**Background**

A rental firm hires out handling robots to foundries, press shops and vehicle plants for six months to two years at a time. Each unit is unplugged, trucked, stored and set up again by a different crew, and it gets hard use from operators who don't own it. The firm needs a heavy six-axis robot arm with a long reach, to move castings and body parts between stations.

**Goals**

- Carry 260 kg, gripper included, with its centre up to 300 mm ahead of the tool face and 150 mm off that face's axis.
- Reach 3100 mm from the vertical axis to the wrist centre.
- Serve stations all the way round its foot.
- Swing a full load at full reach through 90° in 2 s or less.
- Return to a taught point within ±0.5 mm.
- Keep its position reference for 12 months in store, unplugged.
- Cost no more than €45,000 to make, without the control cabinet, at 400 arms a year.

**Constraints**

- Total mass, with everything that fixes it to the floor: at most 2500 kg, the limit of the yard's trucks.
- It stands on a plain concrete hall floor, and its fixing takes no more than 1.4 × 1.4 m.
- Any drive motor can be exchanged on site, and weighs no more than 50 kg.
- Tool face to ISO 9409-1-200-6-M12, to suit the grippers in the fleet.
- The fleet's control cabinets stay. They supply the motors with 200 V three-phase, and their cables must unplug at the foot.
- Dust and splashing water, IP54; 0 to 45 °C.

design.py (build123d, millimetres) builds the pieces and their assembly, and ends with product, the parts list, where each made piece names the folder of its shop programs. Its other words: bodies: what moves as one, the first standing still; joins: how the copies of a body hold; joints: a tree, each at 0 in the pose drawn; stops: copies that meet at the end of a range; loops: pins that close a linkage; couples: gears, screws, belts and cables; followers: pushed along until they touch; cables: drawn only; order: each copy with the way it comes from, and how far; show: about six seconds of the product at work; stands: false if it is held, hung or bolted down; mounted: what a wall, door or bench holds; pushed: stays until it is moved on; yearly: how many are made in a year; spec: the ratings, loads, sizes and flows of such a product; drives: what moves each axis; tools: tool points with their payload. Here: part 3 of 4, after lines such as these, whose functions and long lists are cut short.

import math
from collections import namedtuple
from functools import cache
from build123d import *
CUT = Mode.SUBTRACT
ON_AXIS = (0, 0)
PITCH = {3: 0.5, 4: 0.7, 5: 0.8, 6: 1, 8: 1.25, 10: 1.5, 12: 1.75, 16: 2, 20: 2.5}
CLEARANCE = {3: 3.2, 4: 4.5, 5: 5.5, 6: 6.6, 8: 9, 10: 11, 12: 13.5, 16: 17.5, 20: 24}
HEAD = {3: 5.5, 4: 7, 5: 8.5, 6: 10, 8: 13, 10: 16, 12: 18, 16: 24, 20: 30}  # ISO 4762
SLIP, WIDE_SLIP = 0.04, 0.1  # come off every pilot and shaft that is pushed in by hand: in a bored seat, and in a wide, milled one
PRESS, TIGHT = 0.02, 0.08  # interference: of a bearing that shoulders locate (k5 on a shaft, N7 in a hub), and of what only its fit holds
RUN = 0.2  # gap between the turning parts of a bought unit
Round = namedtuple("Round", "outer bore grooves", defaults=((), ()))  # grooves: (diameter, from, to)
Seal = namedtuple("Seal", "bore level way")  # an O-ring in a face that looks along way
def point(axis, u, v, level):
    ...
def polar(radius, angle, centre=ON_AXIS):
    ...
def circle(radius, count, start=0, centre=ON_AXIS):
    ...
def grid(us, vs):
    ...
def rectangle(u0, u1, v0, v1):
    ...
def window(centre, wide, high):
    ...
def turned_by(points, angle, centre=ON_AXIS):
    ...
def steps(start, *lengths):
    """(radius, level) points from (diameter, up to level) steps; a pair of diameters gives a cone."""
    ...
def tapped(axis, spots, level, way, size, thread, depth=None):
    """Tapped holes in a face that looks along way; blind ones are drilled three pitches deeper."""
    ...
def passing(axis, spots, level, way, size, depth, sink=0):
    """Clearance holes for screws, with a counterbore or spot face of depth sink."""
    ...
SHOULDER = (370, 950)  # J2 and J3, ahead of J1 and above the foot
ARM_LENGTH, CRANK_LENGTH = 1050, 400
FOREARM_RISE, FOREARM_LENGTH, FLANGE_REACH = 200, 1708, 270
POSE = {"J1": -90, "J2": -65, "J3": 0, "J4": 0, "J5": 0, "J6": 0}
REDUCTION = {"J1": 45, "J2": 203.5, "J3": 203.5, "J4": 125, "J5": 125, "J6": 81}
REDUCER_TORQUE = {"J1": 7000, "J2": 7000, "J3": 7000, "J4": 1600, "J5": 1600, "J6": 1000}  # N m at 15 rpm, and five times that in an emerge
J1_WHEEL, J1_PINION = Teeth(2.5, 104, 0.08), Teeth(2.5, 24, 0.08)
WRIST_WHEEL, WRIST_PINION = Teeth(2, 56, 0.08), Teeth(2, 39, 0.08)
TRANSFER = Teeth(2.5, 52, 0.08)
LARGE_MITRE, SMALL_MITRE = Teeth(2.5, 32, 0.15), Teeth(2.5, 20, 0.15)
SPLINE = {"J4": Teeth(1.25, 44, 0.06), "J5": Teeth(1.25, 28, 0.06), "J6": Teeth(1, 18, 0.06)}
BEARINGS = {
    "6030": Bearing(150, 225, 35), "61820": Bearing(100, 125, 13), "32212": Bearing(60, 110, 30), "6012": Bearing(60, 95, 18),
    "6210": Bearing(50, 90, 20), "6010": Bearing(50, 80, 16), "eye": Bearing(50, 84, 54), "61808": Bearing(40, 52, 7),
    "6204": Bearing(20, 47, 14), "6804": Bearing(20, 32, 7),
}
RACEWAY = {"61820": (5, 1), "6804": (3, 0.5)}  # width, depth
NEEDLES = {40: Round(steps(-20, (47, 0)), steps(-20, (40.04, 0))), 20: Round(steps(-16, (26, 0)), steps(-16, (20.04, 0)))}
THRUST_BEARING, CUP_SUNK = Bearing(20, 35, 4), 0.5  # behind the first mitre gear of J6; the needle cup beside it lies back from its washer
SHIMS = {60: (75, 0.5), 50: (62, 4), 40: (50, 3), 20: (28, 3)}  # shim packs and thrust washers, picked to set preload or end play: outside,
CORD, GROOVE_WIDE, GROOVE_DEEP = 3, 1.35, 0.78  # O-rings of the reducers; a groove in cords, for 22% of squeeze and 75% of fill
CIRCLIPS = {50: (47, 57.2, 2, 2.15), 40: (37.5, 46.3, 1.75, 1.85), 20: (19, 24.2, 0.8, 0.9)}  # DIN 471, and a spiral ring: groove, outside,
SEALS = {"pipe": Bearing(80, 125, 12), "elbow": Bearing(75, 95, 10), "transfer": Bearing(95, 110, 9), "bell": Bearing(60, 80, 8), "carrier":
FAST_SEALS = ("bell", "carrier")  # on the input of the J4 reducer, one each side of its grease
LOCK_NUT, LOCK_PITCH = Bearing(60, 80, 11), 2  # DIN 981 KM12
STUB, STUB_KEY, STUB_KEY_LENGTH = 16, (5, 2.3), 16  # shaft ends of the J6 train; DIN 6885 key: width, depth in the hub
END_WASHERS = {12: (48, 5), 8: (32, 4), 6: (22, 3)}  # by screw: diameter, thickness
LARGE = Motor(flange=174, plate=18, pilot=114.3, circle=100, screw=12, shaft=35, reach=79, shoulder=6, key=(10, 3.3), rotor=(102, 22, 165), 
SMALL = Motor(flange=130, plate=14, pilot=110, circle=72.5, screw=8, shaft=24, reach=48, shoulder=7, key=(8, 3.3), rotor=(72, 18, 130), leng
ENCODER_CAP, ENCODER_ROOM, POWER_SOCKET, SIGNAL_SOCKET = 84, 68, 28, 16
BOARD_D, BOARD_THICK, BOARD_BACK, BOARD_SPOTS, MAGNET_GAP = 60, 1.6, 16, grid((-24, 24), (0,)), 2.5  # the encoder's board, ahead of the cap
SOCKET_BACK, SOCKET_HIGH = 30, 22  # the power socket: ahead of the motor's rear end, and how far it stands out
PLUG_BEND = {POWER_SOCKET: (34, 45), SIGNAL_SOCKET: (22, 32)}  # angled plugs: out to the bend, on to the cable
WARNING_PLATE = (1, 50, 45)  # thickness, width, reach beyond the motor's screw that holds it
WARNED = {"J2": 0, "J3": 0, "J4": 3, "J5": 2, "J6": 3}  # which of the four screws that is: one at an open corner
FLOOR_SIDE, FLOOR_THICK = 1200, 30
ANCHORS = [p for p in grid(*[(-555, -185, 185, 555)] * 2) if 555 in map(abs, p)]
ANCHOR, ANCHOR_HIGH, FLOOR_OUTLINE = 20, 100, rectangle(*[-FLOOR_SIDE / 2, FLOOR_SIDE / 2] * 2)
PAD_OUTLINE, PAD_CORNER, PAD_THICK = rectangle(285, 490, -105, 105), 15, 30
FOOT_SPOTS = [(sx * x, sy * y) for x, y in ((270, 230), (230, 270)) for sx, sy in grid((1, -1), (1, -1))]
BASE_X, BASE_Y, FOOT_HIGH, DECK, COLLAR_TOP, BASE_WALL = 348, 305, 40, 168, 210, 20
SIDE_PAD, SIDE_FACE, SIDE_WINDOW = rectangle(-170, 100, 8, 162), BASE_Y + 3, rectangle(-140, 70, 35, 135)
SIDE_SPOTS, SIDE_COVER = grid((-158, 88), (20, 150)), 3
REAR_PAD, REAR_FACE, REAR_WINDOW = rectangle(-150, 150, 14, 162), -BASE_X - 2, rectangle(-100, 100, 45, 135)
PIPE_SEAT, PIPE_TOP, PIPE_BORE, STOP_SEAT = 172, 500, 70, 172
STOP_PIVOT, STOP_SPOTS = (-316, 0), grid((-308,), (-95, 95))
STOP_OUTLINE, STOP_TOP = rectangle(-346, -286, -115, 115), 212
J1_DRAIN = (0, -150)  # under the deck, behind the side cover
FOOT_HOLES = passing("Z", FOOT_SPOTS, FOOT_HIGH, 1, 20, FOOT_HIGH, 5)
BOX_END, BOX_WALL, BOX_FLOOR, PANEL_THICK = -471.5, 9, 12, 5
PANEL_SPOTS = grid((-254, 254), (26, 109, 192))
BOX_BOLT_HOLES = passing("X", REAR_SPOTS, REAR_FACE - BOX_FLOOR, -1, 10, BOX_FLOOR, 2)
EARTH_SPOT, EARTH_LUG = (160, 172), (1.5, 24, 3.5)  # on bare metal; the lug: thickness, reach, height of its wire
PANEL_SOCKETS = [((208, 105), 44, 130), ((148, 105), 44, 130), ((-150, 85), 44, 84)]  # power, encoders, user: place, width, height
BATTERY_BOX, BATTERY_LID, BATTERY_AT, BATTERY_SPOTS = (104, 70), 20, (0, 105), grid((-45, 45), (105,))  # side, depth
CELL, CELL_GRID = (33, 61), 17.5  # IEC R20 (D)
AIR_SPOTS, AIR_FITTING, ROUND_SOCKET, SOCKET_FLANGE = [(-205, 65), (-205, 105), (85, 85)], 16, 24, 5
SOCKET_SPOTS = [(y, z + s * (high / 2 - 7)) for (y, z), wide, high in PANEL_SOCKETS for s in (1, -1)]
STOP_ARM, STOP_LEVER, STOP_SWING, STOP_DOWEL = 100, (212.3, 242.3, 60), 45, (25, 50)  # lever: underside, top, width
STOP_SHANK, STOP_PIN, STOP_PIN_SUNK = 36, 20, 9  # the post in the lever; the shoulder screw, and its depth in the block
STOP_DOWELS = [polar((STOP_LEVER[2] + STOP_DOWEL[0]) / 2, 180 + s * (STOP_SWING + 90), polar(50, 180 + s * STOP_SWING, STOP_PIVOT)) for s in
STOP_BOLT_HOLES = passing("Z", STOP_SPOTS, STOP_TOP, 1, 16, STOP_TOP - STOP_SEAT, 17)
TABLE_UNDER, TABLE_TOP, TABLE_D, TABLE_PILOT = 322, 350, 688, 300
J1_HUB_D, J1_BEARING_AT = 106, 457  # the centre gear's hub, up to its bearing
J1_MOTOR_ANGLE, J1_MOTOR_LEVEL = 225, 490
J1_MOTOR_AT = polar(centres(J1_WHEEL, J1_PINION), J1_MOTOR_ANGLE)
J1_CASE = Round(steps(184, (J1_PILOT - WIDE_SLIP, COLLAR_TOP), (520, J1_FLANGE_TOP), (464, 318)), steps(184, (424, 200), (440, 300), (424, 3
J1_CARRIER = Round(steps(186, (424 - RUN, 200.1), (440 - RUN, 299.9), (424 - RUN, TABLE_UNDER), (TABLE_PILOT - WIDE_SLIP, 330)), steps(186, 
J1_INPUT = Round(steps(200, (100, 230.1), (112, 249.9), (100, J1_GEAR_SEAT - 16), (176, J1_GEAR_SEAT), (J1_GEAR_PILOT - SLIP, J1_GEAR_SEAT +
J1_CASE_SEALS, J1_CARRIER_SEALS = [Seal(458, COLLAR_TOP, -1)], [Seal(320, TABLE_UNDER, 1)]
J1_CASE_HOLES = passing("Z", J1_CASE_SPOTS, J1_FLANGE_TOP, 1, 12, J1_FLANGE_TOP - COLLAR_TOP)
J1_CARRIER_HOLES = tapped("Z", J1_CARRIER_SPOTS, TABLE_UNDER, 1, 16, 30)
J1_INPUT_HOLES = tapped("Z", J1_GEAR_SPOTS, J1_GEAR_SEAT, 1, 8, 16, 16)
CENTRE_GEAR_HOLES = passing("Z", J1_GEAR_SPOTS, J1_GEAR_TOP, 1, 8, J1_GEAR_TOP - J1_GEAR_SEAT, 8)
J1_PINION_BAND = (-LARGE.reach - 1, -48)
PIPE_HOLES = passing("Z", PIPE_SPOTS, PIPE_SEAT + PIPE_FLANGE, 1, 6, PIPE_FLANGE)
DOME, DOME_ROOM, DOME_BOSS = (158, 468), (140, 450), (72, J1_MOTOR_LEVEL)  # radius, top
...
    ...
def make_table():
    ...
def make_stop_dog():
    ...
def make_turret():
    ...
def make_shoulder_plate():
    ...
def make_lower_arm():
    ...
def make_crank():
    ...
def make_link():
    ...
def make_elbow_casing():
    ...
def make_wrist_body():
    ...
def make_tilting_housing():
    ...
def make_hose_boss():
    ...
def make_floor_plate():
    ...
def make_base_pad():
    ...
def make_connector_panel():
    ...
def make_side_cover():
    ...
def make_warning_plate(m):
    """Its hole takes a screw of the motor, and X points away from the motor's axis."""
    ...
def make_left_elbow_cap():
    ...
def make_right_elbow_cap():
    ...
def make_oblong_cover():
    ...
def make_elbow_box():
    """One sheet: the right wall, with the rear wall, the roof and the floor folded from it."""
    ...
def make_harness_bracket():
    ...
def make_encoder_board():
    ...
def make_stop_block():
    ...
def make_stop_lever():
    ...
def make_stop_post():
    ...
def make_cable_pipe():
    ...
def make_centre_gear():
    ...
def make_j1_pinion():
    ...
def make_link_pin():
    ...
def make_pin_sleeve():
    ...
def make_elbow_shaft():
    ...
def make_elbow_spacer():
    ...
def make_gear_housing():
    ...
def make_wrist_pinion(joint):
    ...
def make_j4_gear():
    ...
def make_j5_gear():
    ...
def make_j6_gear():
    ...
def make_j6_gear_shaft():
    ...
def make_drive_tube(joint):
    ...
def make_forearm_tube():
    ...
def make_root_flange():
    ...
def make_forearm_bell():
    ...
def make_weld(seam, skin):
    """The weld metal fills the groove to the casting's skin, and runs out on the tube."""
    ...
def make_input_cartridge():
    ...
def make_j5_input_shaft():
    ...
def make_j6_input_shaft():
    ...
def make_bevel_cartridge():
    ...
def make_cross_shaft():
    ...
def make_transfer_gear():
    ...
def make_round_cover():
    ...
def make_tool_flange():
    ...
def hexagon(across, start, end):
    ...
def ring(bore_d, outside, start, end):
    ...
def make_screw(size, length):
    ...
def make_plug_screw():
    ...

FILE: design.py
def make_shoulder_screw():
    """ISO 7379 20 x 40, M16; its shoulder stands on z = 0."""
    with BuildPart() as part:
        add(revolved("Z", ON_AXIS, filled(steps(-22, (16, 0), (STOP_PIN - SLIP, 40), (30, 54)))))
        add(hexagon(10, 46, 54), mode=CUT)
    return part.part


def make_anchor_nut():
    with BuildPart() as part:
        add(hexagon(30, 0, 18))
        add(revolved("Z", ON_AXIS, [(10, 0), (15, 0), (18, 2.4), (18, 15.6), (15, 18), (10, 18)]), mode=Mode.INTERSECT)
    return part.part


def make_dowel(d, length):
    return revolved("Z", ON_AXIS, filled([(0.4 * d, 0), (d / 2, 0.1 * d), (d / 2, length - 0.1 * d), (0.4 * d, length)]))


def make_diamond_pin(d, length):
    """A shank that is pressed in, and a head that is relieved along X, toward the round dowel."""
    shank = 0.45 * length
    with BuildPart() as part:
        add(revolved("Z", ON_AXIS, filled(steps(0, ((0.8 * d, d + 2 * PRESS), 0.1 * d), (d + 2 * PRESS, shank), (d - WIDE_SLIP, length - 0.1 * d), ((d - WIDE_SLIP, 0.8 * d), length)))))
        for s in (1, -1):
            add(prism("Z", [(s * 0.12 * d, -0.55 * d), (s * 0.34 * d, 0), (s * 0.12 * d, 0.55 * d), (s * d, 0.55 * d), (s * d, -0.55 * d)], shank, length), mode=CUT)
    return part.part


def make_nipple():
    with BuildPart() as part:
        add(revolved("Z", ON_AXIS, filled(steps(-7, (10, 0), (5, 8), ((6.5, 4), 12)))))
        add(hexagon(11, 0, 4))
    return part.part


def race(bearing):
    return bearing.bore + 0.32 * (bearing.outside - bearing.bore)


def make_inner_ring(name):
    b = BEARINGS[name]
    return make_round(Round(steps(0, (race(b), b.width)), steps(0, (b.bore, b.width))))


def make_outer_ring(name):
    """With the rolling elements and their cage."""
    b = BEARINGS[name]
    shoulder = b.outside - 0.3 * (b.outside - b.bore)
    return revolved("Z", ON_AXIS, broken(steps(0, (b.outside, b.width)), 1) + steps(0, (shoulder, 0.6), (race(b) + 0.1, b.width - 0.6), (shoulder, b.width))[::-1])


def make_grooved_rings(name):
    """Inner and outer ring of a ball bearing: the balls in the inner raceway keep them together along the axis."""
    b, (wide, deep) = BEARINGS[name], RACEWAY[name]
    band = lambda play: ring(race(b) - 2 * deep + play, race(b) + 1, (b.width - wide + play) / 2, (b.width + wide - play) / 2)
    with BuildPart() as inner:
        add(make_inner_ring(name))
        add(band(0), mode=CUT)
    with BuildPart() as outer:
        add([make_outer_ring(name), band(0.1)])
    return inner.part, outer.part


def make_lip_seal(name):
    shaft, outside, width = SEALS[name]
    return revolved("Z", ON_AXIS, [(outside / 2, 0), (outside / 2, width), (shaft / 2 + 2, width), (shaft / 2, 2), (shaft / 2 + 2, 1), (shaft / 2 + 4, width - 2), (outside / 2 - 2, width - 2), (outside / 2 - 2, 0)])


def make_circlip(shaft):
    groove, outside, thick, _ = CIRCLIPS[shaft]
    with BuildPart() as part:
        add(ring(groove, outside, 0, thick))
        add(prism("Z", rectangle(0, outside, -1.5, 1.5), 0, thick), mode=CUT)
    return part.part


def make_shims(shaft):
    return ring(shaft + 0.1, SHIMS[shaft][0], 0, SHIMS[shaft][1])


def make_thrust_bearing():
    """A cage of needle rollers between two hardened washers."""
    return ring(THRUST_BEARING.bore + 0.1, THRUST_BEARING.outside, 0, THRUST_BEARING.width)


def make_lock_nut():
    with BuildPart() as part:
        add(ring(*LOCK_NUT[:2], 0, LOCK_NUT.width))
        for angle in range(0, 360, 90):
            add(prism("Z", turned_by(rectangle(LOCK_NUT.outside / 2 - 3, LOCK_NUT.outside, -3.5, 3.5), angle), 0, LOCK_NUT.width), mode=CUT)
    return part.part


def make_end_washer(size):
    return ring(CLEARANCE[size], END_WASHERS[size][0], 0, END_WASHERS[size][1])


def mitre_teeth(teeth, face):
    """Straight teeth on a 45 degree pitch cone with its apex at the origin; one stands on +X."""
    m, pitch = teeth.module, teeth.module * teeth.count / 2
    back = pitch * math.sqrt(2)
    flank = [(r, half_tooth(teeth, r, teeth.count * math.sqrt(2))) for r in (back - 1.45 * m, back, back + m)]
    with BuildPart(mode=Mode.PRIVATE) as tooth:
        for share in (1, 1 - face / back):
            with BuildSketch(Plane((0, 0, 2 * pitch * share), (1, 0, -1), (1, 0, 1))):
                up, down = ([polar(r * share, s * a) for r, a in flank] for s in (1, -1))
                with BuildLine():
                    ThreePointArc(*down)
                    Line(down[2], up[2])
                    ThreePointArc(*up[::-1])
                    Line(up[0], down[0])
                make_face()
        loft(ruled=True)
    return [Rot(0, 0, 360 * k / teeth.count) * tooth.part for k in range(teeth.count)]


def make_small_mitre():
    with BuildPart() as part:
        add(revolved("Z", ON_AXIS, [(STUB / 2 + 0.01, MITRE_FRONT), (16.3, MITRE_FRONT), (22.9, 27.3), (20, 30), (MITRE_HUB / 2, 30), (MITRE_HUB / 2, MITRE_BACK), (STUB / 2 + 0.01, MITRE_BACK)]))
        add(mitre_teeth(SMALL_MITRE, 10))
        keyway(STUB, STUB_KEY, MITRE_FRONT, MITRE_BACK)
    return part.part


def make_large_mitre():
    spline, clip = SPLINE["J5"], BIG_MITRE_SEAT + 20
    minor = spline.module * spline.count / 2
    with BuildPart() as part:
        add(revolved("Z", ON_AXIS, [(minor, 31.7), (28.3, 31.7), (37.9, 42.3), (35, 45), (29, 45), (29, BIG_MITRE_SEAT), (25 + PRESS / 2, BIG_MITRE_SEAT), (25 + PRESS / 2, BIG_MITRE_SPLINE[1]), (minor, BIG_MITRE_SPLINE[1])]))
        add(mitre_teeth(LARGE_MITRE, 14))
        add(ring(CIRCLIPS[50][0], 52, clip, clip + CIRCLIPS[50][3]), mode=CUT)
        add(prism("Z", spline_bore(spline), *BIG_MITRE_SPLINE), mode=CUT)
        add(drum("Z", ON_AXIS, BIG_MITRE_RECESS, 0, BIG_MITRE_SPLINE[0]), mode=CUT)
    return part.part


def make_shoulder_input():
    return make_round(SHOULDER_INPUT, key=(LARGE.shaft, LARGE.key))


def make_j6_reducer_input():
    with BuildPart() as part:
        turn(J6_INPUT)
        add(key_bar(STUB, STUB_KEY, J6_APEX[0] + KEY_AT["mitre"], STUB_KEY_LENGTH))
        drill(end_holes(J6_INPUT, 6, [-1]))
    return part.part


def octagon(across):
    return circle(across / 2 / math.cos(math.pi / 8), 8, 22.5)


def motor_holes(m):
    return passing("Z", circle(m.circle, 4, 45), m.plate, 1, m.screw, m.plate)


def shaft_hole(m):
    return tapped("Z", [ON_AXIS], -m.reach, -1, m.screw, 2.4 * m.screw)


def post_holes(m):
    return tapped("Z", BOARD_SPOTS, m.end - BOARD_BACK, 1, 3, 8)


def socket_at(m, d):
    """The tip of a motor's power or signal socket."""
    return (0, -m.flange / 2 - SOCKET_HIGH, m.length - SOCKET_BACK) if d == POWER_SOCKET else (0, -ENCODER_CAP / 2 - 14, m.end - 14)


def brake_room(m):
    return m.flange - 30, m.rotor[2] + 14, m.length - 6


def make_stator(m):
    """The motor's housing with its windings and bearings; the flange's face is z = 0."""
    half, (d, start, end), brake, tip_at = m.flange / 2, m.rotor, brake_room(m), socket_at(m, POWER_SOCKET)
    with BuildPart() as part:
        add(prism("Z", rectangle(-half, half, -half, half), 0, m.plate))
        add(drum("Z", ON_AXIS, 2 * m.circle + HEAD[m.screw] + 12, 0, m.plate), mode=Mode.INTERSECT)
        add(prism("Z", octagon(m.flange - 1), m.plate, m.length, r=5))
        add(drum("Z", ON_AXIS, m.pilot - SLIP, 0, -5))
        add(prism("Y", rectangle(-20, 20, tip_at[2] - 20, tip_at[2] + 20), 4 - half, -half - 6, r=4))
        add(drum("Y", (0, tip_at[2]), POWER_SOCKET, -half, tip_at[1]))
        add(revolved("Z", ON_AXIS, filled(steps(-5, (m.shaft + 10.1, start - 0.1), (d + 1.6, end + 0.1), (m.shaft + 0.1, brake[1]), (brake[0], m.length)))), mode=CUT)
        seal_groove(Seal(m.seal[0], 0, -1), cord=m.seal[1])
        drill(motor_holes(m))
    return part.part


def make_rotor(m):
    d, start, end = m.rotor
    with BuildPart() as part:
        add(revolved("Z", ON_AXIS, filled(steps(-m.reach, (m.shaft, -m.shoulder), (m.shaft + 10, start), (d, end), (m.shaft, m.length - 2), (14, m.end - BOARD_BACK - MAGNET_GAP)))))
        add(key_bar(m.shaft, m.key, -(m.reach + m.shoulder) / 2, m.reach - m.shoulder - 10))
        drill(shaft_hole(m))
    return part.part


def make_brake(m):
    d, start, end = brake_room(m)
    return ring(m.shaft + RUN, d, start, end)


def make_encoder(m):
    """The encoder's body: it guides the magnet on the shaft's end and carries the board on two posts."""
    with BuildPart() as part:
        add(ring(14 + RUN, ENCODER_ROOM, m.length, m.end - BOARD_BACK - 9))
        for spot in BOARD_SPOTS:
            add(drum("Z", spot, 7, m.length, m.end - BOARD_BACK))
        drill(post_holes(m))
    return part.part


def make_encoder_cap(m):
    tip_at = socket_at(m, SIGNAL_SOCKET)
    with BuildPart() as part:
        add(prism("Z", octagon(m.flange if m is LARGE else m.flange - 18), m.length, m.length + m.lid, r=5, edge=2))
        add(prism("Z", octagon(ENCODER_CAP), m.length, m.end, r=5, edge=3))
        add(drum("Y", (0, tip_at[2]), SIGNAL_SOCKET, -ENCODER_CAP / 2 + 2, tip_at[1]))
        add(drum("Z", ON_AXIS, ENCODER_ROOM, m.length, m.end - 4), mode=CUT)
    return part.part


def make_o_ring(inside, cord=CORD):
    with BuildPart() as part:
        Torus((inside + cord) / 2, cord / 2)
    return part.part


def make_plug(d):
    """An angled, keyed plug; its coupling nut takes the socket below z = 0, and the cable leaves along +X."""
    out, on = PLUG_BEND[d]
    with BuildPart() as part:
        add(revolved("Z", ON_AXIS, [(d / 2, -10), (d / 2 + 4, -10), (d / 2 + 4, 6), (d / 2, 8), (d / 2, out + d / 2, d / 3), (0, out + d / 2), (0, 0), (d / 2, 0)]))
        add(revolved("X", (0, out), filled(steps(0, (d - 3, on - 16), (d, on - 6), ((d, d - 6), on)))))
    return part.part


def make_panel_socket(wide, high):
    """A rectangular industrial socket; the panel lies above z = 0."""
    with BuildPart() as part:
        add(prism("Z", rectangle(-wide / 2, wide / 2, -high / 2, high / 2), 0, -SOCKET_FLANGE, r=4))
        add(prism("Z", rectangle(4 - wide / 2, wide / 2 - 4, 14 - high / 2, high / 2 - 14), 0, -32, r=4))
        add(prism("Z", rectangle(7 - wide / 2, wide / 2 - 7, 17 - high / 2, high / 2 - 17), -32, -16, r=2), mode=CUT)
        add(prism("Z", rectangle(7 - wide / 2, wide / 2 - 7, 16 - high / 2, high / 2 - 16), 0, 16, r=3))
        drill(passing("Z", grid((0,), (7 - high / 2, high / 2 - 7)), -SOCKET_FLANGE, -1, 5, SOCKET_FLANGE))
    return part.part


def make_bulkhead(d):
    """A round socket or air union; the sheet lies above z = 0."""
    with BuildPart() as part:
        add(drum("Z", ON_AXIS, d, -20, 14))
        add(hexagon(d + 6, -6, 0))
        add(drum("Z", ON_AXIS, d - 6, -20, -8), mode=CUT)
    return part.part


def make_bulkhead_nut(d):
    with BuildPart() as part:
        add(hexagon(d + 6, 0, 5))
        add(drum("Z", ON_AXIS, d, 0, 5), mode=CUT)
    return part.part


def battery_flange(start, end):
    side = BATTERY_BOX[0] / 2
    return machined(prism("Z", rectangle(-side, side, -side + 8, side - 8), start, end, r=14), [], passing("Z", [(y, 0) for y, z in BATTERY_SPOTS], end, -1, 5, start - end))


def make_battery_box():
    with BuildPart() as part:
        add(battery_flange(0, -4))
        add(prism("Z", rectangle(-38, 38, -38, 38), 0, BATTERY_BOX[1] - 20, r=10))
        for spot in grid(*[(-CELL_GRID, CELL_GRID)] * 2):
            add(drum("Z", spot, CELL[0] + 1.4, -4, CELL[1] - 14), mode=CUT)
    return part.part


def make_battery_lid():
    with BuildPart() as part:
        add(battery_flange(-4, -BATTERY_LID))
        add(prism("Z", rectangle(-36, 36, -36, 36), -4, -14, r=10), mode=CUT)
    return part.part


def make_harness_clamp():
    """A split frame whose rubber lining grips the cables in two layers."""
    with BuildPart() as part:
        add(prism("Z", window(ON_AXIS, *GRIP[:2]), 0, GRIP[2], r=8))
        add(prism("Z", window(ON_AXIS, *GRIP_EYE), 0, GRIP[2], r=4), mode=CUT)
        drill(passing("Z", GRIP_SPOTS, GRIP[2], 1, 5, GRIP[2], 3))
    return part.part


def make_pipe_grommet():
    r = PIPE_BORE / 2
    return revolved("Z", ON_AXIS, [(r - 2.5, -12), (r + 0.3, -12), (r + 0.3, 0), (r + 6, 0), (r + 6, 4, 2), (r - 2.5, 4, 3)])


def make_earth_lug():
    """DIN 46234, for M6 and 6 mm2; the wire leaves along +X."""
    thick, reach, wire = EARTH_LUG
    with BuildPart() as part:
        add([drum("Z", ON_AXIS, 12, 0, thick), prism("Z", rectangle(0, reach - 2, -3, 3), 0, thick), drum("X", (0, wire), 2 * wire - 0.4, reach - 10, reach)])
        add(drum("Z", ON_AXIS, CLEARANCE[6], 0, thick), mode=CUT)
    return part.part


def make_cable_clamp():
    with BuildPart() as part:
        add(prism("Z", rectangle(-10, 10, -10, CLAMP_EYE - 12), 0, 3, r=4))
        add(drum("Z", (0, CLAMP_EYE), 32, 0, 16))
        add([drum("Z", (0, CLAMP_EYE), 24, 0, 16), drum("Z", ON_AXIS, CLEARANCE[8], 0, 3)], mode=CUT)
    return part.part


# ---------------------------------------------------------------- where everything stands


def on(frame, axis, way=1, centre=ON_AXIS, level=0, spin=0):
    """The place of a piece drawn about Z, with its Z along an axis of a link and its Y up."""
    z = Vector(point(axis, 0, 0, way))
    return frame * Plane(point(axis, *centre, level), (1, 0, 0) if axis == "Z" else Vector(0, 0, 1).cross(z), z).location * Rot(0, 0, spin)


def up(level):
    return Pos(0, 0, level)


def where(frame, *p):
    return [round(v, 3) for v in (frame * Pos(*p)).position]


def toward(frame, *v):
    return [round(a - b, 6) for a, b in zip((frame * Pos(*v)).position, frame.position)]


def meshing(wheel, spin, bearing, pinion):
    """How far a pinion is turned to mesh with a wheel that is turned by spin; bearing: where it lies from the wheel."""
    return bearing + 180 + 180 / pinion.count + (bearing - spin) * wheel.count / pinion.count


FLIP = Rot(180, 0, 0)
BASE = up(FLOOR_THICK + PAD_THICK) * Rot(0, 0, -90)
TURRET = BASE * Rot(0, 0, POSE["J1"])
SHOULDER_AXIS = TURRET * Pos(SHOULDER[0], 0, SHOULDER[1])
ARM = SHOULDER_AXIS * Rot(0, POSE["J2"], 0)
CRANK = SHOULDER_AXIS * Rot(0, -POSE["J3"], 0)
LINK = CRANK * Pos(-CRANK_LENGTH, 0, 0) * Rot(0, POSE["J2"] + POSE["J3"], 0)
ELBOW = ARM * up(ARM_LENGTH) * Rot(0, -POSE["J2"] - POSE["J3"], 0)
WRIST = ELBOW * Pos(FOREARM_LENGTH, 0, FOREARM_RISE)

SIDES = (-1, 1)  # J2 on the right, J3 on the left
PANEL = on(BASE, "X", 1, level=BOX_END - PANEL_THICK)
SIDE_COVER_AT = on(BASE, "Y", -1, level=-SIDE_FACE)
LEVER = BASE * Pos(*STOP_PIVOT, 0)
DOWELS = [TURRET * Pos(*s, TABLE_TOP - 14) for s in TURRET_DOWELS]
CHEEKS = [on(SHOULDER_AXIS, "Y", s) for s in SIDES]
HUBS = [on(ARM, "Y", -1), on(CRANK, "Y", 1)]
STOPS = [on(TURRET, "Y", side, spot) for side, spot in STOP_BOSSES]
PINS = [on(CRANK, "Y", 1, PIVOT_AT, LINK_MID), on(ELBOW, "Y", -1, PIVOT_AT, LINK_MID)]
ELBOW_ENDS = [on(ELBOW, "Y", s) for s in SIDES]
CAPS = [on(ARM, "Y", -1, ELBOW_AT, -ELBOW_FACE[-1]), on(ARM, "Y", -1, ELBOW_AT, ELBOW_FACE[1] + CAP_THICK)]
CLAMPS = [on(TURRET, "Y", s, CLAMP_SPOTS[s], s * EAR) for s in SIDES]
FOREARM = on(ELBOW, "X", 1, TUBE_AXIS)
ROLL, PITCH_AXIS = on(WRIST, "X", 1), on(WRIST, "Y", -1)
CARTRIDGES = [on(WRIST, "Y", 1), on(WRIST, "Y", 1, J6_APEX)]
OBLONG_AT = CARTRIDGES[0] * up(OBLONG_FACE)
HALF_PITCH = 180 / SMALL_MITRE.count
TRANSFER_SPIN = meshing(TRANSFER, HALF_PITCH, 180, TRANSFER)
CROSS = [CARTRIDGES[0] * Rot(0, 0, HALF_PITCH), CARTRIDGES[1] * Rot(0, 0, TRANSFER_SPIN)]
J6_SPIN = ROLL * Rot(0, 0, HALF_PITCH + 180 - TRANSFER_SPIN)
SMALL_MITRES = [ROLL * FLIP, *CROSS, J6_SPIN * up(J6_APEX[0])]
LARGE_MITRES = [ROLL * FLIP, PITCH_AXIS * Rot(0, 0, 180 / LARGE_MITRE.count)]
MOTORS = {"J1": on(TURRET, "Z", 1, J1_MOTOR_AT, J1_MOTOR_LEVEL, J1_MOTOR_ANGLE), "J2": CHEEKS[0] * up(MOTOR_FACE), "J3": CHEEKS[1] * up(MOTOR_FACE),
          **{j: on(ELBOW, "X", -1, WRIST_MOTOR_AT[j], WRIST_MOTOR_FACE, spin) for j, spin in (("J4", 135), ("J5", 135), ("J6", 225))}}

ROTORS = {**MOTORS, "J1": on(TURRET, "Z", 1, J1_MOTOR_AT, J1_MOTOR_LEVEL, meshing(J1_WHEEL, 0, J1_MOTOR_ANGLE, J1_PINION)),
          **{j: on(ELBOW, "X", 1, WRIST_MOTOR_AT[j], WRIST_MOTOR_FACE, meshing(WRIST_WHEEL, 0, a, WRIST_PINION)) * FLIP for j, a in WRIST_MOTOR_ANGLE.items()}}
MAIN, HAND = ("J1", "J2", "J3"), ("J4", "J5", "J6")
FRAME_SIZE = {j: LARGE if j in MAIN else SMALL for j in MOTORS}
BOARDS = {j: MOTORS[j] * up(FRAME_SIZE[j].end - BOARD_BACK) for j in MOTORS}
WARNINGS = {j: MOTORS[j] * Rot(0, 0, 45 + 90 * k) * Pos(FRAME_SIZE[j].circle, 0, FRAME_SIZE[j].plate) for j, k in WARNED.items()}
PLUG_TURN = {POWER_SOCKET: {"J1": -90, "J2": 180, "J3": 0, "J4": -90, "J5": -90, "J6": -90}, SIGNAL_SOCKET: {"J1": 180, "J2": 180, "J3": 0, "J4": 180, "J5": 180, "J6": 0}}
PLUGS = {d: {j: MOTORS[j] * Pos(*socket_at(FRAME_SIZE[j], d)) * Rot(90, 0, 0) * Rot(0, 0, turn_by) for j, turn_by in turns.items()} for d, turns in PLUG_TURN.items()}
STUB_ENDS = [*[m * up(MITRE_FRONT) * FLIP for m in SMALL_MITRES], *[c * up(TRANSFER_BAND[1]) for c in CROSS], FOREARM * up(GEAR_PLANE["J6"]) * FLIP]
PINION_ENDS = {"J1": ROTORS["J1"] * up(J1_PINION_BAND[0]) * FLIP, **{j: ROTORS[j] * up(PINION_SEAT) * FLIP for j in HAND}}
KEYS = [ROLL * up(-KEY_AT["mitre"]), *[c * up(KEY_AT[k]) for c in CROSS for k in ("mitre", "transfer")], FOREARM * up(KEY_AT["gear"])]
BEARINGS_AT = {
    "61820": [TURRET * up(J1_BEARING_AT)], "6030": [HUBS[1] * up(CRANK_BEARING_AT)], "32212": [e * up(ELBOW_BEARING_AT) for e in ELBOW_ENDS],
    "eye": [p * up(-BEARINGS["eye"].width / 2) for p in PINS], "6012": [FOREARM * up(HOUSING_REAR), FOREARM * up(HOUSING_FRONT - 18)],
    "61808": [FOREARM * up(GEAR_PLANE["J4"])], "6804": [FOREARM * up(GEAR_PLANE["J5"])], "6010": [ROLL * up(-BIG_MITRE_SEAT - INPUT_WIDE), ROLL * up(INPUT_REAR)],
    "6210": [PITCH_AXIS * up(BIG_MITRE_SEAT)], "6204": [c * up(z) for c in CARTRIDGES for z in (MITRE_BACK, CARTRIDGE_END - 14)],
}
SMALL_NEEDLES = [FOREARM * up(REAR_SPLINE["J5"][1]), ROLL * up(J5_NOSE[1] - CUP_SUNK), ROLL * up(FRONT_SPLINE["J5"][0]) * FLIP]
BOX_REAR = on(ELBOW, "X", 1, level=ELBOW_BOX[0])
UNIONS = [(PANEL * Pos(*s, 0), PANEL_THICK) for s in AIR_SPOTS] + [(BOX_REAR * Pos(*s, 0), ELBOW_BOX_SHEET) for s in ELBOW_AIR]
NIPPLES = [c * Pos(*PLATE_NIPPLE, MOTOR_FACE) for c in CHEEKS] + [on(ELBOW, "Y", s, CASING_NIPPLE, s * 120) for s in SIDES] + [TURRET * Pos(*J1_NIPPLE, DOME[1])]
# Grease plugs and nipples go in with thread sealant
PLUGGED = [on(ELBOW, "Y", -1, (BELL_PLUG, FOREARM_RISE), 1 - BELL_D / 2), PITCH_AXIS * up(COVER_FACE), *[c * Pos(*PLATE_DRAIN, MOTOR_FACE) for c in CHEEKS], BASE * Pos(*J1_DRAIN, DECK - BASE_WALL) * FLIP,
           on(ELBOW, "Z", -1, (BELL_PLUG, 0), FOREARM_RISE + 1 - BELL_D / 2), on(WRIST, "Z", -1, TILT_OUTLET, TILT_OUTLET_FACE + 2)]
GRIPS = {"turret": on(TURRET, "X", 1, BRACKET_EYE, BRACKET_FACE), "lower arm": on(ARM, "X", -1, ARM_EYE, ARM_REAR), "forearm": on(ELBOW, "Z", -1, BEAM_EYE, BEAM_TOP - CASING_WALL, 90)}
EARTH = on(BASE, "X", -1, EARTH_SPOT, REAR_FACE - BOX_FLOOR, 180)

# O-rings by the part whose groove they lie in: body, frame, seals. Flat covers, cartridges and the cable pipe go on with flange sealant
SEALED = {
    "J1 case": ("base", BASE, J1_CASE_SEALS), "J1 carrier": ("turret", TURRET, J1_CARRIER_SEALS), **{f"{j} carrier": ("turret", c, SHOULDER_SEALS) for j, c in zip(MAIN[1:], CHEEKS)},
    "casing": ("forearm", FOREARM, [CASING_SEAL]), "J4 case": ("forearm", ROLL, J4_CASE_SEALS), "J4 carrier": ("wrist body", ROLL, J4_CARRIER_SEALS),
    "J5 case": ("tilting housing", PITCH_AXIS, J5_CASE_SEALS), "J5 carrier": ("wrist body", PITCH_AXIS, J5_CARRIER_SEALS), "J6 case": ("tilting housing", ROLL, J6_CASE_SEALS),
}
O_RINGS = [(name, seal) for name, (_, _, seals) in SEALED.items() for seal in seals]


def o_rings(inside):
    return [SEALED[name][1] * up(seal.level - seal.way * GROOVE_DEEP * CORD / 2) * make_o_ring(inside) for name, seal in O_RINGS if seal.bore == inside]


def through(size, thickness, spots=(ON_AXIS,), way=1):
    return passing("Z", spots, thickness, way, size, thickness)


def motor_screws(joint):
    """The holes that a motor's screws pass; one head stands on the warning plate."""
    lifted = lambda h: h._replace(at=(h.at[0], h.at[1], h.at[2] + WARNING_PLATE[0]))
    return [lifted(h) if k == WARNED.get(joint) else h for k, h in enumerate(motor_holes(FRAME_SIZE[joint]))]


# Screws by what they fasten: body, frame, the holes that they pass, length
FASTENINGS = {
    "foot": ("base", BASE * up(3), FOOT_HOLES, 65), "pipe": ("base", BASE, PIPE_HOLES, 16), "J1 case": ("base", BASE, J1_CASE_HOLES, 100), "stop": ("base", BASE, STOP_BOLT_HOLES, 45),
    "box": ("base", BASE, BOX_BOLT_HOLES, 25), "panel": ("base", PANEL, through(6, 0, PANEL_SPOTS, -1), 12), "side cover": ("base", SIDE_COVER_AT, through(6, SIDE_COVER, SIDE_SPOTS), 12),
    "sockets": ("base", PANEL, through(5, -SOCKET_FLANGE, SOCKET_SPOTS, -1), 10), "battery": ("base", PANEL, through(5, -BATTERY_LID, BATTERY_SPOTS, -1), 25),
    "earth": ("base", EARTH, through(6, EARTH_LUG[0]), 12), "bracket": ("turret", TURRET, through(6, DOME[1] + BRACKET_THICK, BRACKET_SPOTS), 12),
    **{f"{body} grip": (body, grip, passing("Z", GRIP_SPOTS, GRIP[2], 1, 5, GRIP[2], 3), 16) for body, grip in GRIPS.items()},
    "centre gear": ("J1 input", TURRET, CENTRE_GEAR_HOLES, 25), "table": ("turret", TURRET, TABLE_BOLT_HOLES, 50), "dog": ("turret", TURRET, DOG_BOLT_HOLES, 30), "turret": ("turret", TURRET, TURRET_BOLT_HOLES, 75),
    **{f"{j} motor": ("turret" if j in MAIN else "forearm", MOTORS[j], motor_screws(j), 35 if j in MAIN else 25) for j in MOTORS},
    **{f"{j} board": ("turret" if j in MAIN else "forearm", BOARDS[j], through(3, BOARD_THICK, BOARD_SPOTS), 8) for j in MOTORS},
    **{f"{j} pinion": (f"{j} rotor", end, through(FRAME_SIZE[j].screw, END_WASHERS[FRAME_SIZE[j].screw][1]), 30 if j in MAIN else 20) for j, end in PINION_ENDS.items()},
    **{f"{j} case": (body, hub, SHOULDER_CASE_HOLES, 55) for j, body, hub in zip(MAIN[1:], ("lower arm", "crank"), HUBS)},
    **{f"{j} rim": ("turret", c, PLATE_RIM_HOLES, 45) for j, c in zip(MAIN[1:], CHEEKS)}, **{f"{j} carrier": ("turret", c, PLATE_CARRIER_HOLES, 60) for j, c in zip(MAIN[1:], CHEEKS)},
    **{f"{j} clamp": ("turret", c, through(8, 3), 16) for j, c in zip(MAIN[1:], CLAMPS)},
    **{f"{body} pin": (body, p, PIN_CAP_HOLES, 16) for body, p in zip(("crank", "forearm"), PINS)}, **{f"{body} sleeve": (body, p, through(10, -57, way=-1), 30) for body, p in zip(("crank", "forearm"), PINS)},
    "right cap": ("lower arm", CAPS[0], through(6, CAP_THICK, CAP_SPOTS), 12), "left cap": ("lower arm", CAPS[1], through(6, 0, CAP_SPOTS, -1), 12),
    "gear housing": ("forearm", FOREARM, HOUSING_HOLES, 20), "forearm": ("forearm", FOREARM, ROOT_HOLES, 35), "J4 case": ("forearm", ROLL, J4_CASE_HOLES, 40),
    "elbow box": ("forearm", ELBOW, passing("Y", ELBOW_BOX_SPOTS, BEAM_RIGHT - ELBOW_BOX_SHEET, -1, 6, ELBOW_BOX_SHEET), 12),
    "input cartridge": ("wrist body", ROLL, INPUT_HOLES, 16), "neck": ("wrist body", WRIST, NECK_HOLES, 45), "J5 carrier": ("wrist body", PITCH_AXIS, J5_CARRIER_HOLES, 80), "round cover": ("tilting housing", PITCH_AXIS, COVER_BOLT_HOLES, 55),
    "rear cartridge": ("wrist body", CARTRIDGES[0], CARTRIDGE_HOLES, 16), "front cartridge": ("tilting housing", CARTRIDGES[1], CARTRIDGE_HOLES, 16),
    "oblong cover": ("tilting housing", OBLONG_AT, OBLONG_HOLES, 16), "J6 case": ("tilting housing", ROLL, J6_CASE_HOLES, 40), "flange": ("flange", ROLL, FLANGE_BOLT_HOLES, 20),
    **{f"stub {k + 1}": (body, end, through(6, END_WASHERS[6][1]), 12) for k, (body, end) in
       enumerate(zip(("J6 input", "J6 cross shaft", "J6 front shaft", "J6 reducer input", "J6 cross shaft", "J6 front shaft", "J6 drive"), STUB_ENDS))},
}


def screws(size, length):
    return [frame * Plane(Vector(h.at) + Vector(h.along) * h.sink, z_dir=-Vector(h.along)).location * make_screw(size, length)
            for _, frame, holes, long in FASTENINGS.values() if (holes[0].size, long) == (size, length) for h in holes]


def each(piece, places):
    return [place * piece for place in places]


if __name__ == "__main__":
    assembly = Compound(children=[
        Location() * make_floor_plate(),  # Floor plate-1
        *each(make_base_pad(), [up(FLOOR_THICK) * Rot(0, 0, a) for a in (45, 135, 225, 315)]),  # Base pad
        *each(drum("Z", ON_AXIS, ANCHOR, 0, -ANCHOR_HIGH), [Pos(*s, ANCHOR_HIGH) for s in ANCHORS]),  # Anchor stud
        *each(make_anchor_nut(), [Pos(*s, FLOOR_THICK + 3) for s in ANCHORS]),  # Anchor nut
        *each(ring(21, 37, 0, 3), [Pos(*s, FLOOR_THICK) for s in ANCHORS] + [BASE * Pos(*s, FOOT_HIGH - 5) for s in FOOT_SPOTS]),  # Washer M20
        BASE * make_base(),  # Base-1
        SIDE_COVER_AT * make_side_cover(),  # Side cover-1
        BASE * make_connector_box(),  # Connector box-1
        PANEL * make_connector_panel(),  # Connector panel-1
        *[PANEL * Pos(*at, 0) * make_panel_socket(wide, high) for at, wide, high in PANEL_SOCKETS[:2]],  # Robot cable socket
        PANEL * Pos(*PANEL_SOCKETS[2][0], 0) * make_panel_socket(*PANEL_SOCKETS[2][1:]),  # User socket-1
        PANEL * Pos(*BATTERY_AT, 0) * make_battery_box(),  # Battery box-1
        PANEL * Pos(*BATTERY_AT, 0) * make_battery_lid(),  # Battery lid-1
        *each(drum("Z", ON_AXIS, CELL[0], 0, CELL[1]), [PANEL * Pos(*BATTERY_AT, -14) * Pos(*s, 0) for s in grid(*[(-CELL_GRID, CELL_GRID)] * 2)]),  # Cell
        *each(make_bulkhead(AIR_FITTING), [at for at, _ in UNIONS]),  # Air union
        *each(make_bulkhead_nut(AIR_FITTING), [at * up(sheet) for at, sheet in UNIONS]),  # Union nut
        EARTH * make_earth_lug(),  # Earth lug-1
        BASE * make_stop_block(),  # Stop block-1
        *each(make_dowel(*STOP_DOWEL), [BASE * Pos(*s, STOP_TOP - 27) for s in STOP_DOWELS]),  # Stop dowel
        LEVER * make_stop_lever(),  # Stop lever-1
        LEVER * Pos(-STOP_ARM, 0, 0) * make_stop_post(),  # Stop post-1
        LEVER * up(STOP_TOP - STOP_PIN_SUNK) * make_shoulder_screw(),  # Shoulder screw-1
        BASE * make_cable_pipe(),  # Cable pipe-1
        BASE * up(PIPE_TOP) * make_pipe_grommet(),  # Pipe grommet-1
        BASE * make_round(J1_CASE, J1_CASE_HOLES, seals=J1_CASE_SEALS),  # J1 reducer case-1
        TURRET * make_round(J1_CARRIER, J1_CARRIER_HOLES, seals=J1_CARRIER_SEALS),  # J1 reducer carrier-1
        TURRET * make_round(J1_INPUT, J1_INPUT_HOLES),  # J1 reducer input-1
        TURRET * make_centre_gear(),  # Centre gear-1
        ROTORS["J1"] * make_j1_pinion(),  # J1 pinion-1
        TURRET * make_table(),  # Table-1
        TURRET * make_stop_dog(),  # Stop dog-1
        TURRET * up(DOME_BOSS[1] - SEALS["pipe"].width) * make_lip_seal("pipe"),  # Pipe seal-1
        DOWELS[0] * make_dowel(*DOWEL),  # Turret dowel-1
        DOWELS[1] * Rot(0, 0, sum(DOWEL_ANGLES) / 2 + 90) * make_diamond_pin(*DOWEL),  # Diamond pin-1
        TURRET * make_harness_bracket(),  # Harness bracket-1
        *each(make_harness_clamp(), GRIPS.values()),  # Harness clamp
        TURRET * make_turret(),  # Turret-1
        *each(make_shoulder_plate(), CHEEKS),  # Shoulder plate
        *each(make_round(SHOULDER_CASE, SHOULDER_CASE_HOLES), HUBS),  # Shoulder reducer case
        *each(make_round(SHOULDER_CARRIER, SHOULDER_CARRIER_HOLES, seals=SHOULDER_SEALS), CHEEKS),  # Shoulder reducer carrier
        *each(make_shoulder_input(), CHEEKS),  # Shoulder reducer input
        *each(ring(STOP_BOSS_D - 2, *BUFFER), STOPS),  # Stop buffer
        *each(make_cable_clamp(), CLAMPS),  # Cable clamp
        *each(make_stator(LARGE), [MOTORS[j] for j in MAIN]),  # Large motor stator
        *each(make_rotor(LARGE), [ROTORS[j] for j in MAIN]),  # Large motor rotor
        *each(make_brake(LARGE), [MOTORS[j] for j in MAIN]),  # Large motor brake
        *each(make_encoder(LARGE), [MOTORS[j] for j in MAIN]),  # Large motor encoder
        *each(make_encoder_cap(LARGE), [MOTORS[j] for j in MAIN]),  # Large motor cap
        *each(make_o_ring(*LARGE.seal), [MOTORS[j] * up(GROOVE_DEEP * LARGE.seal[1] / 2) for j in MAIN]),  # Large O-ring
        *each(make_stator(SMALL), [MOTORS[j] for j in HAND]),  # Wrist motor stator
        *each(make_rotor(SMALL), [ROTORS[j] for j in HAND]),  # Wrist motor rotor
        *each(make_brake(SMALL), [MOTORS[j] for j in HAND]),  # Wrist motor brake
        *each(make_encoder(SMALL), [MOTORS[j] for j in HAND]),  # Wrist motor encoder
        *each(make_encoder_cap(SMALL), [MOTORS[j] for j in HAND]),  # Wrist motor cap
        *each(make_o_ring(*SMALL.seal), [MOTORS[j] * up(GROOVE_DEEP * SMALL.seal[1] / 2) for j in HAND]),  # Small O-ring
        *each(make_encoder_board(), BOARDS.values()),  # Encoder board
        *each(make_warning_plate(LARGE), [WARNINGS[j] for j in MAIN[1:]]),  # Large warning plate
        *each(make_warning_plate(SMALL), [WARNINGS[j] for j in HAND]),  # Wrist warning plate
        *each(make_plug(POWER_SOCKET), PLUGS[POWER_SOCKET].values()),  # Power plug
        *each(make_plug(SIGNAL_SOCKET), PLUGS[SIGNAL_SOCKET].values()),  # Encoder plug
        ARM * make_lower_arm(),  # Lower arm-1
        CRANK * make_crank(),  # Crank-1
        LINK * make_link(),  # Link-1
        *each(make_link_pin(), PINS),  # Link pin
        *each(make_pin_sleeve(), PINS),  # Pin sleeve
        ELBOW_ENDS[1] * make_elbow_shaft(),  # Elbow shaft-1
        *each(make_elbow_spacer(), ELBOW_ENDS),  # Elbow spacer
        *each(make_shims(60), [e * up(ELBOW_SHIM_AT) for e in ELBOW_ENDS]),  # Shims 60
        *each(make_lip_seal("elbow"), [e * up(ELBOW_BEARING_AT - 4) * FLIP for e in ELBOW_ENDS]),  # Elbow seal
        *each(make_lock_nut(), [*[e * up(ELBOW_NUT_AT) for e in ELBOW_ENDS], FOREARM * up(HOUSING_FRONT)]),  # Lock nut
        CAPS[0] * make_right_elbow_cap(),  # Right elbow cap-1
        CAPS[1] * make_left_elbow_cap(),  # Left elbow cap-1
        ELBOW * make_elbow_casing(),  # Elbow casing-1
        ELBOW * make_elbow_box(),  # Elbow box-1
        BOX_REAR * Pos(*ELBOW_SOCKET, 0) * make_bulkhead(ROUND_SOCKET),  # Hand socket-1
        BOX_REAR * Pos(*ELBOW_SOCKET, ELBOW_BOX_SHEET) * make_bulkhead_nut(ROUND_SOCKET),  # Socket nut-1
        *each(make_nipple(), NIPPLES),  # Grease nipple
        ROTORS["J4"] * make_wrist_pinion("J4"),  # J4 pinion-1
        ROTORS["J5"] * make_wrist_pinion("J5"),  # J5 pinion-1
        ROTORS["J6"] * make_wrist_pinion("J6"),  # J6 pinion-1
        PINION_ENDS["J1"] * make_end_washer(12),  # End washer M12-1
        *each(make_end_washer(8), [PINION_ENDS[j] for j in HAND]),  # End washer M8
        *each(make_end_washer(6), STUB_ENDS),  # End washer M6
        *each(key_bar(STUB, STUB_KEY, 0, STUB_KEY_LENGTH), KEYS),  # Key
        FOREARM * make_gear_housing(),  # Gear housing-1
        FOREARM * make_j4_gear(),  # J4 gear-1
        FOREARM * make_j5_gear(),  # J5 gear-1
        FOREARM * make_j6_gear(),  # J6 gear-1
        FOREARM * make_j6_gear_shaft(),  # J6 gear shaft-1
        FOREARM * up(REAR_SPLINE["J4"][1]) * make_round(NEEDLES[40]),  # Needle bearing 40-1
        *each(make_round(NEEDLES[20]), SMALL_NEEDLES),  # Needle bearing 20
        FOREARM * up(REAR_SPLINE["J4"][1]) * make_shims(40),  # Thrust washer 40-1
        *each(make_shims(20), SMALL_NEEDLES[::2]),  # Thrust washer 20
        ROLL * up(J5_NOSE[1]) * make_thrust_bearing(),  # Thrust bearing-1
        LARGE_MITRES[0] * up(BIG_MITRE_SEAT + INPUT_WIDE) * make_shims(50),  # Shims 50-1
        FOREARM * up(CLIP_AT[40]) * make_circlip(40),  # Circlip 40-1
        *each(make_circlip(20), [FOREARM * up(CLIP_AT[20]), ROLL * up(INPUT_CLIP_AT) * FLIP]),  # Circlip 20
        *each(make_circlip(50), [m * up(BIG_MITRE_SEAT + 20) for m in LARGE_MITRES]),  # Circlip 50
        FOREARM * make_drive_tube("J4"),  # J4 drive tube-1
        FOREARM * make_drive_tube("J5"),  # J5 drive tube-1
        FOREARM * make_drive_tube("J6"),  # J6 drive tube-1
        FOREARM * make_root_flange(),  # Root flange-1
        FOREARM * make_forearm_tube(),  # Forearm tube-1
        FOREARM * make_forearm_bell(),  # Forearm bell-1
        FOREARM * make_weld("root", ROOT_SKIN),  # Root weld-1
        FOREARM * make_weld("bell", BELL_SKIN),  # Bell weld-1
        FOREARM * up(BELL_SEAL_AT + BELL_SEAL.width) * FLIP * make_lip_seal("bell"),  # Bell seal-1
        *each(make_hose_boss(), [ELBOW * Pos(x, 0, FOREARM_RISE) for x in HOSE_BOSSES]),  # Hose boss
        *each(make_plug_screw(), PLUGGED),  # Grease plug
        ROLL * make_round(J4_CASE, J4_CASE_HOLES, seals=J4_CASE_SEALS),  # J4 reducer case-1
        ROLL * make_round(J4_CARRIER, J4_CARRIER_HOLES, seals=J4_CARRIER_SEALS),  # J4 reducer carrier-1
        ROLL * make_round(J4_INPUT, teeth=[(SPLINE["J4"], *FRONT_SPLINE["J4"])]),  # J4 reducer input-1
        ROLL * up(CARRIER_SEAL_AT) * make_lip_seal("carrier"),  # Carrier seal-1
        WRIST * make_wrist_body(),  # Wrist body-1
        ROLL * make_input_cartridge(),  # Input cartridge-1
        ROLL * make_j5_input_shaft(),  # J5 input shaft-1
        ROLL * make_j6_input_shaft(),  # J6 input shaft-1

        *each(make_large_mitre(), LARGE_MITRES),  # Large mitre gear
        *each(make_small_mitre(), SMALL_MITRES),  # Small mitre gear
        PITCH_AXIS * make_round(J5_CASE, J5_CASE_HOLES, seals=J5_CASE_SEALS),  # J5 reducer case-1
        PITCH_AXIS * make_round(J5_CARRIER, J5_CARRIER_HOLES, seals=J5_CARRIER_SEALS),  # J5 reducer carrier-1
        LARGE_MITRES[1] * make_round(J5_INPUT, teeth=[(SPLINE["J5"], *J5_INPUT_BAND)]),  # J5 reducer input-1
        PITCH_AXIS * make_round_cover(),  # Round cover-1
        WRIST * make_tilting_housing(),  # Tilting housing-1
        *each(make_bevel_cartridge(), CARTRIDGES),  # Bevel cartridge
        *each(make_cross_shaft(), CROSS),  # Cross shaft
        *each(make_transfer_gear(), CROSS),  # Transfer gear
        CARTRIDGES[0] * up(CARTRIDGE_END) * FLIP * make_lip_seal("transfer"),  # Transfer seal-1
        OBLONG_AT * make_oblong_cover(),  # Oblong cover-1
        ROLL * make_round(J6_CASE, J6_CASE_HOLES, seals=J6_CASE_SEALS),  # J6 reducer case-1
        ROLL * make_round(J6_CARRIER, J6_CARRIER_HOLES),  # J6 reducer carrier-1
        J6_SPIN * make_j6_reducer_input(),  # J6 reducer input-1
        ROLL * make_tool_flange(),  # Tool flange-1
        *o_rings(140),  # O-ring 140
        *o_rings(170),  # O-ring 170
        *o_rings(210),  # O-ring 210
        *o_rings(230),  # O-ring 230
        *o_rings(250),  # O-ring 250
        *o_rings(320),  # O-ring 320
        *o_rings(458),  # O-ring 458
        *each(make_grooved_rings("61820")[0], BEARINGS_AT["61820"]),  # Centre gear bearing inner
        *each(make_grooved_rings("61820")[1], BEARINGS_AT["61820"]),  # Centre gear bearing outer
        *each(make_inner_ring("6030"), BEARINGS_AT["6030"]),  # Crank bearing inner
        *each(make_outer_ring("6030"), BEARINGS_AT["6030"]),  # Crank bearing outer
        *each(make_inner_ring("32212"), BEARINGS_AT["32212"]),  # Elbow bearing inner
        *each(make_outer_ring("32212"), BEARINGS_AT["32212"]),  # Elbow bearing outer
        *each(make_inner_ring("eye"), BEARINGS_AT["eye"]),  # Link bearing inner
        *each(make_outer_ring("eye"), BEARINGS_AT["eye"]),  # Link bearing outer
        *each(make_inner_ring("6012"), BEARINGS_AT["6012"]),  # J4 gear bearing inner
        *each(make_outer_ring("6012"), BEARINGS_AT["6012"]),  # J4 gear bearing outer
        *each(make_inner_ring("61808"), BEARINGS_AT["61808"]),  # J5 gear bearing inner
        *each(make_outer_ring("61808"), BEARINGS_AT["61808"]),  # J5 gear bearing outer
        *each(make_grooved_rings("6804")[0], BEARINGS_AT["6804"]),  # J6 gear bearing inner
        *each(make_grooved_rings("6804")[1], BEARINGS_AT["6804"]),  # J6 gear bearing outer
        *each(make_inner_ring("6010"), BEARINGS_AT["6010"]),  # Input bearing inner
        *each(make_outer_ring("6010"), BEARINGS_AT["6010"]),  # Input bearing outer
        *each(make_inner_ring("6210"), BEARINGS_AT["6210"]),  # Mitre bearing inner
        *each(make_outer_ring("6210"), BEARINGS_AT["6210"]),  # Mitre bearing outer
        *each(make_inner_ring("6204"), BEARINGS_AT["6204"]),  # Cross shaft bearing inner
        *each(make_outer_ring("6204"), BEARINGS_AT["6204"]),  # Cross shaft bearing outer
        *screws(3, 8),  # Screw M3x8, thread lock
        *screws(5, 10),  # Screw M5x10
        *screws(5, 16),  # Screw M5x16, thread lock
        *screws(5, 25),  # Screw M5x25
        *screws(6, 12),  # Screw M6x12, thread lock
        *screws(6, 16),  # Screw M6x16, thread lock
        *screws(8, 16),  # Screw M8x16, thread lock
        *screws(8, 20),  # Screw M8x20, thread lock
        *screws(8, 25),  # Screw M8x25, thread lock
        *screws(10, 25),  # Screw M10x25, thread lock
        *screws(10, 30),  # Screw M10x30, thread lock
        *screws(10, 40),  # Screw M10x40, thread lock
        *screws(10, 45),  # Screw M10x45, thread lock
        *screws(10, 55),  # Screw M10x55, thread lock
        *screws(12, 30),  # Screw M12x30, thread lock
        *screws(12, 35),  # Screw M12x35, thread lock
        *screws(12, 55),  # Screw M12x55, thread lock
        *screws(12, 80),  # Screw M12x80, thread lock
        *screws(12, 100),  # Screw M12x100, thread lock
        *screws(16, 45),  # Screw M16x45, thread lock
        *screws(16, 50),  # Screw M16x50, thread lock
        *screws(16, 60),  # Screw M16x60, thread lock
        *screws(16, 75),  # Screw M16x75, thread lock
        *screws(20, 65),  # Screw M20x65, thread lock
    ])

# ---------------------------------------------------------------- the product

YELLOW, GREY, BLACK, RED = "#f7cb1c paint", "#55585a paint", "black paint", "#c4202a plastic"
IRON, GEAR_STEEL, S235, S355 = "ductile iron", "alloy steel 42CrMo4", "mild steel S235", "structural steel S355"
MADE = {
    "Floor plate": (S235, BLACK), "Base pad": (S235, BLACK), "Base": (IRON, GREY), "Side cover": (S235, GREY), "Connector box": ("aluminium A356", GREY), "Connector panel": (S235, GREY),
    "Stop block": ("steel C45", "blackened steel"), "Stop lever": ("steel C45", "blackened steel"), "Stop post": (GEAR_STEEL, "blackened steel"), "Stop dog": (IRON, YELLOW), "Cable pipe": ("steel C45", "steel"),
    "Centre gear": (GEAR_STEEL, "steel"), "J1 pinion": (GEAR_STEEL, "steel"), "Table": (IRON, YELLOW), "Turret": (IRON, YELLOW), "Shoulder plate": (IRON, YELLOW), "Harness bracket": (S235, BLACK),
    "Lower arm": (IRON, YELLOW), "Crank": (IRON, YELLOW), "Link": (IRON, YELLOW), "Link pin": (GEAR_STEEL, "blackened steel"), "Pin sleeve": (GEAR_STEEL, YELLOW),
    "Elbow shaft": (GEAR_STEEL, "steel"), "Elbow spacer": ("steel C45", "steel"), "Right elbow cap": (S235, BLACK), "Left elbow cap": (S235, BLACK), "Elbow casing": (IRON, YELLOW), "Elbow box": (S235, YELLOW),
    **{f"{j} {part}": (GEAR_STEEL, "steel") for j in HAND for part in ("pinion", "gear")}, **{f"{j} drive tube": (S355, "steel") for j in HAND},
    "Gear housing": ("steel C45", "steel"), "J6 gear shaft": (GEAR_STEEL, "steel"), "J6 input shaft": (GEAR_STEEL, "steel"), "J5 input shaft": (GEAR_STEEL, "steel"),
    "Root flange": ("cast steel", YELLOW), "Forearm tube": (S355, YELLOW), "Forearm bell": ("cast steel", YELLOW), "Hose boss": ("cast steel", YELLOW),
    "Wrist body": (IRON, YELLOW), "Input cartridge": ("steel C45", "steel"), "Tilting housing": (IRON, YELLOW), "Bevel cartridge": ("steel C45", "steel"), "Cross shaft": (GEAR_STEEL, "steel"),
    "Transfer gear": (GEAR_STEEL, "steel"), "Round cover": ("aluminium 6061-T6", YELLOW), "Oblong cover": ("aluminium 5052-H32", YELLOW), "Tool flange": ("steel C45", "blackened steel"),
    "Encoder board": ("FR4", "green plastic"), "Large warning plate": (S235, "#c4202a paint"), "Wrist warning plate": (S235, "#c4202a paint"),
}


def bought(name, finish="steel", grams=None, material="steel", threads=()):
    return {"bought": name, "finish": finish, "material": material, **({"grams": grams} if grams else {}), **({"threads": list(threads)} if threads else {})}


def screw_name(size, length):
    """Screws go in with medium thread lock, except those of the sockets and the battery lid."""
    dry = [(FASTENINGS[name][2][0].size, FASTENINGS[name][3]) for name in ("sockets", "battery")]
    return f"Screw M{size}x{length}" + ", thread lock" * ((size, length) not in dry)


def thread(male, d, pitch, start, end):
    return {"male": male, "d": d, "pitch": pitch, "from": list(start), "to": list(end)}


def threads_of(holes):
    return [thread(False, h.size, PITCH[h.size], h.at, Vector(h.at) + Vector(h.along) * h.thread) for h in holes]


def reducer(piece, joint, grams, carrier_holes=(), input_holes=()):
    name = f"{'hollow ' * (joint in ('J1', 'J4'))}cycloidal reducer, RV type, {REDUCTION[joint]}:1, {REDUCER_TORQUE[joint]} N m at 15 rpm, with main bearings and seal"
    parts = (("case", BLACK, ()), ("carrier", "steel", carrier_holes), ("input", "steel", input_holes))
    return {f"{piece} reducer {part}": bought(name, finish, g, threads=threads_of(holes)) for (part, finish, holes), g in zip(parts, grams)}


def motor(piece, m, name, grams):
    sockets = {d: [thread(True, d, 1, Vector(socket_at(m, d)) + Vector(0, 12, 0), socket_at(m, d))] for d in PLUG_BEND}
    parts = (("stator", BLACK, "steel", sockets[POWER_SOCKET]), ("rotor", "steel", "steel", threads_of(shaft_hole(m))), ("brake", "zinc steel", "steel", ()),
             ("encoder", "aluminium", "aluminium", threads_of(post_holes(m))), ("cap", RED, "PBT", sockets[SIGNAL_SOCKET]))
    return {f"{piece} motor {part}": bought(name, finish, g, material, t) for (part, finish, material, t), g in zip(parts, grams)}


BEARING_NAMES = {
    "61820": ("Centre gear bearing", "ball bearing 61820"), "6030": ("Crank bearing", "ball bearing 6030-2RS"), "32212": ("Elbow bearing", "tapered roller bearing 32212"),
    "eye": ("Link bearing", "double-row tapered roller bearing, sealed,"), "6012": ("J4 gear bearing", "ball bearing 6012-2RS"), "61808": ("J5 gear bearing", "ball bearing 61808"),
    "6804": ("J6 gear bearing", "ball bearing 61804"), "6010": ("Input bearing", "ball bearing 6010-2RS"), "6210": ("Mitre bearing", "ball bearing 6210"), "6204": ("Cross shaft bearing", "ball bearing 6204"),
}
BOUGHT = {
    **reducer("J1", "J1", (43000, 125000, 6000), J1_CARRIER_HOLES, J1_INPUT_HOLES), **reducer("Shoulder", "J2", (19500, 78500, 3000), SHOULDER_CARRIER_HOLES),
    **reducer("J4", "J4", (7400, 17100, 1200), J4_CARRIER_HOLES), **reducer("J5", "J5", (7000, 13000, 900)), **reducer("J6", "J6", (5000, 5000, 300), J6_CARRIER_HOLES, end_holes(J6_INPUT, 6, [-1])),
    **motor("Large", LARGE, "AC servo motor 48 N m, 5.5 kW, 200 V, 4000 rpm, with brake 60 N m and absolute encoder", (24000, 11000, 4500, 300, 500)),
    **motor("Wrist", SMALL, "AC servo motor 12 N m, 2.7 kW, 200 V, 4000 rpm, with brake 15 N m and absolute encoder", (9000, 4000, 2000, 300, 200)),
    **{f"{piece} {side}": bought("{} {}x{}x{}".format(name, *BEARINGS[key])) for key, (piece, name) in BEARING_NAMES.items() for side in ("inner", "outer")},
    **{f"Needle bearing {d}": bought(f"drawn-cup needle roller bearing HK{d}{-cup.outer[0][1]}-2RS") for d, cup in NEEDLES.items()},
    "Thrust bearing": bought("needle roller thrust bearing AXK2035 with two washers AS2035, {}x{}x{}".format(*THRUST_BEARING)),
    **{f"Shims {d}": bought(f"pack of shim rings DIN 988 {d} x {outside}, {thick} thick", material="spring steel") for d, (outside, thick) in SHIMS.items() if d not in NEEDLES},
    **{f"Thrust washer {d}": bought("thrust washer {} x {} x {}".format(d, *SHIMS[d]), "bronze", material="phosphor bronze") for d in NEEDLES},
    **{f"O-ring {seal.bore}": {"bought": f"ORING {seal.bore}x{CORD}", "material": "rubber NBR"} for _, seal in O_RINGS},
    **{f"Circlip {d}": {**bought(f"circlip DIN 471 {d}" if d > 20 else "spiral retaining ring 20 x 0.8", "blackened steel", material="spring steel"), "flexible": True} for d in CIRCLIPS},
    **{f"{name.capitalize()} seal": bought("lip seal DIN 3760 {}x{}x{}".format(*size), "black rubber", material="rubber FKM" if name in FAST_SEALS else "rubber NBR") for name, size in SEALS.items()},
    **{f"{seam.capitalize()} weld": bought("weld metal from MAG wire ISO 14341-A G 42 4 M21 3Si1", YELLOW, material=S355) for seam in SEAMS},
    **{f"End washer M{size}": bought(f"shaft end washer {d} x {t}", "blackened steel") for size, (d, t) in END_WASHERS.items()},
    **{f"{name} O-ring": {"bought": "ORING {}x{}".format(*m.seal), "material": "rubber NBR"} for name, m in (("Large", LARGE), ("Small", SMALL))},
    **{screw_name(holes[0].size, length): {"bought": f"ISO4762 M{holes[0].size}x{length}", "finish": "blackened steel"} for _, _, holes, length in FASTENINGS.values()},
    "Anchor stud": {"bought": f"ROD M{ANCHOR}x{ANCHOR_HIGH}"}, "Anchor nut": {"bought": f"ISO4032 M{ANCHOR}"}, "Washer M20": {"bought": "ISO7089 M20"},
